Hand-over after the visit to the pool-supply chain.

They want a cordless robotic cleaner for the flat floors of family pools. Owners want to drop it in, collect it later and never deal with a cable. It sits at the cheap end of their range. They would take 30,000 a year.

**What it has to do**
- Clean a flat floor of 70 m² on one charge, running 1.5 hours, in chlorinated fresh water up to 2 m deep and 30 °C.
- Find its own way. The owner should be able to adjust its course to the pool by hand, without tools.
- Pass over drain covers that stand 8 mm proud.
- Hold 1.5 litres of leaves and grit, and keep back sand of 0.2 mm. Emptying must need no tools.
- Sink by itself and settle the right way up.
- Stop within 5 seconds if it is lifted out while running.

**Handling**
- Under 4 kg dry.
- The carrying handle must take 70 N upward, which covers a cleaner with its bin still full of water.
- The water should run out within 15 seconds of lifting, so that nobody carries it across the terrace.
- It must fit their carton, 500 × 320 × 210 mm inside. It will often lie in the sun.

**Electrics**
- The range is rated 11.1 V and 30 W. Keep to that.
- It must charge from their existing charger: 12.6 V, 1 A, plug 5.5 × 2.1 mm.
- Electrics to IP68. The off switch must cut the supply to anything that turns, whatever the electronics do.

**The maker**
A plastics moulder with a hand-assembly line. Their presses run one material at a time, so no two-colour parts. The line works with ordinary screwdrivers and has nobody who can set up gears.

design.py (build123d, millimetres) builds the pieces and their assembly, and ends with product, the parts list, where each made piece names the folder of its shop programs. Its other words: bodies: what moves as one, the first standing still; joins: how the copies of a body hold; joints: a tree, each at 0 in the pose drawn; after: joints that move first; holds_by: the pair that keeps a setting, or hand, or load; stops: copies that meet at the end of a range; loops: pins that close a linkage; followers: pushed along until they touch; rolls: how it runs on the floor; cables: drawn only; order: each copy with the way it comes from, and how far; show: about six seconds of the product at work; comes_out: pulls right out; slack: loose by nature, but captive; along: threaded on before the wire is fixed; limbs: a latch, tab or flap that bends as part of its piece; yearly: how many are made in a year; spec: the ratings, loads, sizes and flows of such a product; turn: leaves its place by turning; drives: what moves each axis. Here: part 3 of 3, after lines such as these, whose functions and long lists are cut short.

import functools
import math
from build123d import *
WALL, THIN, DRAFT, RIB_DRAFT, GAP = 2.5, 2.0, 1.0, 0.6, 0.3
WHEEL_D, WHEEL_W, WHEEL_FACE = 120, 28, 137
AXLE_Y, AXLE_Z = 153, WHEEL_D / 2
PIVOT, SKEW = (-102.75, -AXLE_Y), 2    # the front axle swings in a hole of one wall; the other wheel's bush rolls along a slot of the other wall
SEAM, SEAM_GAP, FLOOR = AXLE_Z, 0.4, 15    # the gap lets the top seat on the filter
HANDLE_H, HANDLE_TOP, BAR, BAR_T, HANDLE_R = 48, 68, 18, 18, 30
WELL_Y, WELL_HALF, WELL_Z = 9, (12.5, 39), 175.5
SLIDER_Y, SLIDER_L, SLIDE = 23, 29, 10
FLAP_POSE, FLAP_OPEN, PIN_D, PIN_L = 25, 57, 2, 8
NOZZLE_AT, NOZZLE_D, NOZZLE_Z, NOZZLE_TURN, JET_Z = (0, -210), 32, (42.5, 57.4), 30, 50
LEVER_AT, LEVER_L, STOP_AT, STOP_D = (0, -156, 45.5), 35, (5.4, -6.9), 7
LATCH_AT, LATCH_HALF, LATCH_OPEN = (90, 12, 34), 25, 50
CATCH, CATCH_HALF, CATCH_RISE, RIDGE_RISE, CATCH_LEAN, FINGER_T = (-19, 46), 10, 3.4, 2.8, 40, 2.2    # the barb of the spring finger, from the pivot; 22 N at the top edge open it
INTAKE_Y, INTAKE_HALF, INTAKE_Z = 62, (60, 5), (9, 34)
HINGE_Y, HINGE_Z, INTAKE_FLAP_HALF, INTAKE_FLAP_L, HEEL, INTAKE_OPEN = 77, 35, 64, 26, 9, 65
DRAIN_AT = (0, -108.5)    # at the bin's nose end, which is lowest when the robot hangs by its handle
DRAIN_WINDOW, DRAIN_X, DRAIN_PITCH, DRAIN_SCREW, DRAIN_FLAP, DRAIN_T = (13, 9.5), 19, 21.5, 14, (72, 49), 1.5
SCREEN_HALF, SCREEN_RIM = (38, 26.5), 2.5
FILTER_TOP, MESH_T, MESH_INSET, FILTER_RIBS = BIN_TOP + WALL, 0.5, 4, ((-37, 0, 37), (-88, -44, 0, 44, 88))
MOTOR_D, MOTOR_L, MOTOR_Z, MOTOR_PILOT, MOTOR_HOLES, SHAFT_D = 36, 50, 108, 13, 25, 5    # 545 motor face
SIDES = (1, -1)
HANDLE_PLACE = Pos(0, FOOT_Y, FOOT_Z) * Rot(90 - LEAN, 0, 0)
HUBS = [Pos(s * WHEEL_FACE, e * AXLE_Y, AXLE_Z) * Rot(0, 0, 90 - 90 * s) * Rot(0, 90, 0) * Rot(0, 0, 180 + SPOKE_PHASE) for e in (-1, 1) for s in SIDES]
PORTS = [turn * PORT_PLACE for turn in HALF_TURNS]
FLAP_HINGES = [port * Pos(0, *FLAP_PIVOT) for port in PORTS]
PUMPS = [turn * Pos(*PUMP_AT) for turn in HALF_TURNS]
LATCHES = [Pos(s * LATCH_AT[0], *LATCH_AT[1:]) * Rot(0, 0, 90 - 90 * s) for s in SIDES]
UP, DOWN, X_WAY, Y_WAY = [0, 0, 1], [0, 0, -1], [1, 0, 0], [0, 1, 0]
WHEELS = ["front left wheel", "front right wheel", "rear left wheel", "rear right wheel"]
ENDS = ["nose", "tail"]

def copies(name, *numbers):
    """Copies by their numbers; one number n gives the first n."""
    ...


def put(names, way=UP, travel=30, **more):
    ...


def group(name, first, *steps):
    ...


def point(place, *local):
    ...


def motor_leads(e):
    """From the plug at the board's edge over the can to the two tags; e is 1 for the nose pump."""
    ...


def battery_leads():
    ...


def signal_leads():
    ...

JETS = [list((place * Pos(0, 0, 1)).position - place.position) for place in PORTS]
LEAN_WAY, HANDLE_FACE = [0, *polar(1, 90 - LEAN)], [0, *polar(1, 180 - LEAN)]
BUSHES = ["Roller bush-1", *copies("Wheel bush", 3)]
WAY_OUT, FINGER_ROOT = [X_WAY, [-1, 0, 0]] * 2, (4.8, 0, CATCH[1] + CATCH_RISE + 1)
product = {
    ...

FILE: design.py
    "bodies": {
        "chassis": ["Chassis-1"],
        "front axle": ["Axle-1", "Axle clip-1", "Thrust washer-1", *copies("End washer", 2), *copies("Axle screw", 2)],
        **{name: [f"Wheel-{k}", f"Hub cap-{k}", BUSHES[k - 1]] for k, name in enumerate(WHEELS, 1)},
        "left latch": ["Latch-1"], "right latch": ["Latch-2"], "front intake": ["Intake flap-1"], "rear intake": ["Intake flap-2"], "nozzle": ["Steering nozzle-1"], "steering lever": ["Steering lever-1"],
        "top": [c for name, count in (("Shell", 1), ("Handle half", 2), ("Handle screw", 4), ("Panel", 1), ("Charge cap", 1), ("Port", 2), ("Flap pin", 4), ("Pump deck", 1), ("Duct cover", 2),
                                      ("Float", 2), ("Deck screw", 4), ("Mount screw", 4), ("Box base", 1), ("Box cover", 1), ("Box gasket", 1), ("Rim screw", 12), ("Motor stator", 2),
                                      ("Motor plate", 2), ("Motor screw", 4), ("Plate screw", 4), ("Seal housing", 2), ("Housing O-ring", 2), ("Shaft seal", 4), ("Electrode", 2), ("Battery pack", 1), ("Battery pad", 1),
                                      ("Battery bridge", 1), ("Bridge screw", 2), ("Control board", 1), ("Relay", 1), ("Board screw", 4), ("Power socket", 3), ("Power plug", 3), ("Signal socket", 2),
                                      ("Signal plug", 2), ("Charging socket", 1), ("Socket nut", 1)) for c in copies(name, count)],
        **{f"{end} pump": [f"Motor rotor-{k}", f"Impeller-{k}", f"Impeller nut-{k}", *copies("Impeller washer", k, k + 2)] for k, end in enumerate(ENDS, 1)},
        **{f"{end} flap": [f"Port flap-{k}"] for k, end in enumerate(ENDS, 1)},
        "switch": ["Slider-1", "Slider ring-1", "Slider washer-1", "Magnet-1"],
    },
    "joins": [
        *([copy, f"Wheel-{k}", how] for names, how in ((BUSHES, "press"), (copies("Hub cap", 4), "snap")) for k, copy in enumerate(names, 1)),
        *([f"Axle clip-{k}", f"Axle-{k // 2 + 1}", "snap"] for k in range(1, 4)),
        *([f"Shaft seal-{k}", f"Seal housing-{2 - k % 2}", "press"] for k in range(1, 5)),
        *([f"Flap pin-{k}", f"Port-{(k + 1) // 2}", "press"] for k in range(1, 5)),
        *([f"{name}-{k}", other, how] for name, other, how in (("Port", "Pump deck-1", "snap"), ("Duct cover", "Pump deck-1", "glue"), ("Float", "Pump deck-1", "press"),
                                                               ("Electrode", "Box base-1", "glue")) for k in (1, 2)),
        *([part, "Control board-1", "solder"] for part in copies("Power socket", 3) + copies("Signal socket", 2) + ["Relay-1"]),
        *([f"{kind} plug-{k}", f"{kind} socket-{k}", "press"] for kind, count in (("Power", 3), ("Signal", 2)) for k in range(1, count + 1)),    # plugged in by hand
        ["Handle half-1", "Handle half-2", "glue"], ["Panel-1", "Shell-1", "glue"], ["Slider ring-1", "Slider-1", "glue"], ["Magnet-1", "Slider-1", "glue"],
        ["Charge cap-1", "Charging socket-1", "press"], ["Charge cap-1", "Panel-1", "snap"], ["Drain screen-1", "Chassis-1", "glue"],    # solvent cement wherever ABS or ASA is glued to its like
        ["Filter frame-1", "Filter mesh-1", "overmould"], ["Filter seal-1", "Filter frame-1", "press"], ["Filter seal-1", "Chassis-1", "rests"], ["Battery pad-1", "Battery pack-1", "glue"],
    ],
    "joints": [
        # Nose first, the roller bush rolls to the slot's rear end: an arc of 8.8 m. Tail first it rolls forward, as far as the steering lever lets it
        {"name": "axle skew", "type": "hinge", "on": "chassis", "moves": "front axle", "at": [*PIVOT, AXLE_Z], "axis": UP, "range": [-SKEW, SKEW], "slack": True, "holds_by": "load", "after": {"nozzle": NOZZLE_TURN}},
        *({"name": name, "type": "hinge", "on": "front axle" if "front" in name else "chassis", "moves": name, "at": point(hub, 0, 0, -WHEEL_W / 2), "axis": X_WAY} for name, hub in zip(WHEELS, HUBS)),
        *({"name": name, "type": "hinge", "on": "chassis", "moves": name, "at": point(place), "axis": [0, s, 0], "range": [0, LATCH_OPEN], "holds_by": [f"Latch-{k}", "Pump deck-1"]}
          for k, name, place, s in zip((1, 2), ("left latch", "right latch"), LATCHES, SIDES)),
        *({"name": name, "type": "hinge", "on": "chassis", "moves": name, "at": [0, -s * HINGE_Y, HINGE_Z], "axis": [s, 0, 0], "range": [0, INTAKE_OPEN], "holds_by": "load"}
          for name, s in zip(("front intake", "rear intake"), SIDES)),
        {"name": "nozzle", "type": "hinge", "on": "chassis", "moves": "nozzle", "at": [*NOZZLE_AT, JET_Z], "axis": UP, "range": [-NOZZLE_TURN, NOZZLE_TURN], "holds_by": ["Nozzle O-ring-1", "Steering nozzle-1"]},
        {"name": "steering lever", "type": "hinge", "on": "chassis", "moves": "steering lever", "at": list(LEVER_AT), "axis": UP},
        {"name": "top", "type": "slide", "on": "chassis", "moves": "top", "at": [0, 0, FILTER_TOP], "axis": UP, "range": [0, 90], "comes_out": True, "holds_by": "hand", "after": {"left latch": LATCH_OPEN, "right latch": LATCH_OPEN}},
        *({"name": f"{end} pump", "type": "hinge", "on": "top", "moves": f"{end} pump", "at": point(pump, 0, 0, MOTOR_Z), "axis": DOWN} for end, pump in zip(ENDS, PUMPS)),
        {"name": "nose flap", "type": "hinge", "on": "top", "moves": "nose flap", "at": point(FLAP_HINGES[0]), "axis": [-1, 0, 0], "range": [-FLAP_POSE, FLAP_OPEN - FLAP_POSE], "holds_by": "posed"},
        {"name": "tail flap", "type": "hinge", "on": "top", "moves": "tail flap", "at": point(FLAP_HINGES[1]), "axis": X_WAY, "range": [0, FLAP_OPEN], "holds_by": "load"},
        {"name": "switch", "type": "slide", "on": "top", "moves": "switch", "at": [0, SLIDER_Y, WELL_Z], "axis": Y_WAY, "range": [0, SLIDE], "holds_by": ["Slider washer-1", "Panel-1"]},
    ],
    "loops": [{"between": ["nozzle", "steering lever"], "type": "slot", "along": Y_WAY, "at": [LEVER_AT[0], LEVER_AT[1] - LEVER_L, NOZZLE_Z[0] + WALL / 2], "axis": UP}],
    "stops": [
        *({"joint": "axle skew", "at": s * SKEW, "between": ["Roller bush-1", "Chassis-1"]} for s in SIDES),
        *({"joint": "nozzle", "at": s * NOZZLE_TURN, "between": ["Steering nozzle-1", "Chassis-1"]} for s in SIDES),
        *({"joint": "switch", "at": at, "between": ["Slider-1", "Panel-1"]} for at in (0, SLIDE)),
        *({"joint": name, "at": at, "between": [f"Intake flap-{k}", "Chassis-1"]} for k, name in ((1, "front intake"), (2, "rear intake")) for at in (0, INTAKE_OPEN)),
        *({"joint": name, "at": LATCH_OPEN, "between": [f"Latch-{k}", "Chassis-1"]} for k, name in ((1, "left latch"), (2, "right latch"))),
        *({"joint": f"{end} flap", "at": at - pose, "between": [f"Port flap-{k}", f"Port-{k}"]} for k, end, pose in zip((1, 2), ENDS, (FLAP_POSE, 0)) for at in (0, FLAP_OPEN)),
        {"joint": "top", "at": 0, "between": ["Pump deck-1", "Filter frame-1"]},
    ],
    "limbs": [*({"name": name, "of": "Drain flap-1", "box": [[min(s * 6, s * SCREEN_HALF[0]), -SCREEN_HALF[1], -1], [max(s * 6, s * SCREEN_HALF[0]), SCREEN_HALF[1], 3]],
                 "at": [s * 6, DRAIN_AT[1], FLOOR - DRAIN_T / 2], "axis": [0, s, 0], "range": [0, 20]}
                for name, s in zip(("drain", "right drain"), SIDES)),
              *({"name": f"{side} finger", "of": f"Latch-{k}", "box": [[CATCH[0] - 7, -CATCH_HALF - 1, CATCH[1] - 1], [FINGER_ROOT[0], CATCH_HALF + 1, CATCH[1] + 7]], "at": point(place, *FINGER_ROOT),
                 "axis": [0, s, 0], "range": [0, 5]} for k, side, place, s in zip((1, 2), ("left", "right"), LATCHES, SIDES))],
    "followers": [{"joint": f"{side} finger", "between": [f"{side} finger", "Pump deck-1"], "toward": -1} for side in ("left", "right")],
    "drives": [{"joint": f"{end} pump", "by": [f"Motor stator-{k}", f"Motor rotor-{k}"], "rated": 0.05, "peak": 0.165, "speed": 3200 * 6} for k, end in enumerate(ENDS, 1)],    # at 11.1 V
    "rolls": {"along": [0, -1, 0], "wheels": [[name, f"Wheel-{k}"] for k, name in enumerate(WHEELS, 1)]},
    # Rails: 11.1 V (12.6 V full) from the pack through J1, the 7.5 A fuse F1 and the main relay K1, 2.8 A running and 10 A for a moment at the start; 5 V, 30 mA from U1; 3.3 V, 1 mA from U4.
    # Nose motor: Q1 on the low side, J2, two 0.75 mm2 leads. Tail motor: Q2, J3, the same. They run in turn; the shunts tell a stall and dry running, and each motor's own protector opens if it stays stalled.
    # On J1, J2 and J3 the red lead is on pin 2, the XT30's plus. With red on its plus tag a motor turns its impeller clockwise, seen from above, as the volute needs.
    # Accelerometer U3 tells U2 the knock at a wall and the standstill after it, and U2 reverses; a timer backs it up.
    # Charging socket: 12.6 V 1 A through J4 and a diode to the pack's side of K1, two 0.35 mm2 leads; R18 drains the diode's leakage. U2 senses the charger and holds the motors off.
    # Water electrodes: J5, two 0.2 mm2 leads, to U2. No brakes, no encoders.
    # Reed switch SW1 alone feeds K1's coil, 50 mA with a diode across it, and so cuts both motors' supply whatever Q1, Q2 and U2 do: it is open with the slider's magnet over its middle, as drawn, and shut with it over its end.
    "cables": [*motor_leads(1), *motor_leads(-1), *battery_leads(), *signal_leads()],
    "order": [
        {"put": ["Chassis-1"]}, put("Drain mesh-1", UP, 60), put("Drain screen-1", UP, 60),
        put(copies("Ballast", 2) + copies("Scraper", 2) + ["Drain flap-1", "Steering nozzle-1"], DOWN),
        put(copies("Drain washer", 2) + copies("Scraper washer", 4) + ["Nozzle O-ring-1"], DOWN), put("Nozzle washer-1", DOWN),
        put(copies("Ballast screw", 4) + copies("Scraper screw", 4) + copies("Drain screw", 2) + ["Nozzle screw-1"], DOWN),
        {"put": ["Steering lever-1"], "path": [[0, 0, 3.3], [0, 5, 0], [0, 0, 40]]}, put("Lever washer-1"), put("Lever screw-1"),
        put(copies("Intake flap", 2), UP, 60), put(copies("Flap keeper", 4), UP, 40), put(copies("Keeper screw", 4), UP, 40),
        put(copies("Axle", 2), X_WAY, 280), put(copies("Axle clip", 3), DOWN, 15),
        *(put(f"Thrust washer-{k}", way) for k, way in enumerate(WAY_OUT[1:], 1)),
        *(step for k, way in enumerate(WAY_OUT, 1) for step in (
            group(f"wheel {k}", f"Wheel-{k}", put(BUSHES[k - 1], [-v for v in way])), put(f"@wheel {k}", way, 40),
            put(f"End washer-{k}", way), put(f"Axle screw-{k}", way), put(f"Hub cap-{k}", way))),
        group("filter", "Filter mesh-1", put("Filter frame-1", DOWN), put("Filter seal-1", DOWN)), put("@filter", UP, 60),
        *({"group": f"{end} motor", "steps": [{"put": [f"Motor plate-{k}"]}, put([f"Motor stator-{k}", f"Motor rotor-{k}"], UP, 40), put(copies("Motor screw", 2 * k - 1, 2 * k), DOWN)]} for k, end in enumerate(ENDS, 1)),
        group("board", "Control board-1", put(copies("Power socket", 3) + copies("Signal socket", 2) + ["Relay-1"])),
        group("lid", "Box cover-1", put("Charging socket-1"), put("Socket nut-1", DOWN, 60)),
        *(group(f"{end} housing", f"Seal housing-{k}", put(f"Shaft seal-{k}"), put(f"Shaft seal-{k + 2}"), put(f"Housing O-ring-{k}", DOWN)) for k, end in enumerate(ENDS, 1)),
        group("sealed unit", "Box base-1", put("@nose housing"), put("@tail housing"), put(copies("Electrode", 2), DOWN), put("@nose motor", UP, 40), put("@tail motor", UP, 40),
              put(copies("Plate screw", 4), UP, 70), put("Battery pack-1", UP, 70), put("Battery pad-1"), put("Battery bridge-1", UP, 70), put(copies("Bridge screw", 2), UP, 70),
              put("@board"), put(copies("Board screw", 4)), put(["Power plug-1", "Power plug-3", "Signal plug-1"], Y_WAY, 9), put(["Power plug-2", "Signal plug-2"], [0, -1, 0], 9),
              put("Box gasket-1", UP, 70), put("@lid", UP, 70), put(copies("Rim screw", 12), UP, 70),
              put(copies("Impeller washer", 2), DOWN), put(copies("Impeller", 2), DOWN), put(copies("Impeller washer", 3, 4), DOWN), put(copies("Impeller nut", 2), DOWN)),
        group("deck", "Pump deck-1", put(copies("Duct cover", 2), UP, 50), put("@sealed unit", UP, 60), put(copies("Mount screw", 4), DOWN, 50), put(copies("Float", 2), UP, 60)),
        group("handle", "Handle half-2", put("Handle half-1", HANDLE_FACE)),
        group("panel", "Panel-1", put("Slider-1"), put("Slider washer-1", DOWN), put("Slider ring-1", DOWN), put("Magnet-1", DOWN)),
        *(group(f"{end} port", f"Port-{k}", put(f"Port flap-{k}", jet), put(f"Flap pin-{2 * k - 1}", [s, 0, 0], 15), put(f"Flap pin-{2 * k}", [-s, 0, 0], 15)) for k, end, jet, s in zip((1, 2), ENDS, JETS, SIDES)),
        group("top", "Shell-1", put("@handle", LEAN_WAY), put(copies("Handle screw", 4), [-v for v in LEAN_WAY]), put("@panel"), put("@deck", DOWN, 125), put(copies("Deck screw", 4), DOWN, 90)),
        put("@top", UP, 90), put("@nose port", JETS[0], 40), put("@tail port", JETS[1], 40), put("Charge cap-1"),
        *({"put": [f"Latch-{k}"], "turn": {"at": point(place), "axis": [0, s, 0], "angle": 40}, "path": [[0, 0, -24], [s * 30, 0, 0]]} for k, place, s in zip((1, 2), LATCHES, SIDES)),
        put(copies("Latch keeper", 4), DOWN), put(copies("Keeper screw", 5, 6, 7, 8), DOWN),
    ],
    "show": [
        {"move": {"nose flap": -FLAP_POSE, "nozzle": NOZZLE_TURN}, "seconds": 0.5},
        {"move": {"switch": SLIDE}, "light": True, "seconds": 0.4},
        {"move": {"tail pump": 720, "tail flap": FLAP_OPEN, "front intake": INTAKE_OPEN, "rear intake": INTAKE_OPEN, "axle skew": SKEW}, "seconds": 0.4},
        {"move": {"tail pump": 4320, "roll": 350}, "seconds": 1.5, "steady": True},
        {"move": {"tail flap": 0, "nose pump": 720, "nose flap": FLAP_OPEN - FLAP_POSE, "axle skew": -SKEW}, "seconds": 0.4},
        {"move": {"nose pump": 4320, "roll": 0}, "seconds": 1.5, "steady": True},
        {"move": {"switch": 0, "nose flap": -FLAP_POSE, "front intake": 0, "rear intake": 0, "axle skew": 0, "left latch": LATCH_OPEN, "right latch": LATCH_OPEN}, "seconds": 0.6},
        {"move": {"top": 90}, "seconds": 0.9},
    ],
    "spec": {
        "grams": 3500,
        "volts": 11.1, "watts": 30, "ip": 68, "run_hours": 1.5,
        "loads": [{"on": "Handle half-1", "newtons": 70, "way": UP, "at": point(HANDLE_PLACE, 0, HANDLE_H - BAR / 2, BAR_T / 4)}],
        "flows": [{"of": "water", "bar": 0.1, "in": [0, -INTAKE_Y, INTAKE_Z[0] + 2], "out": point(PORTS[1], 0, -3, -4),
                   "open": {"front intake": INTAKE_OPEN, "tail flap": FLAP_OPEN}, "bore": 8}],
    },
}
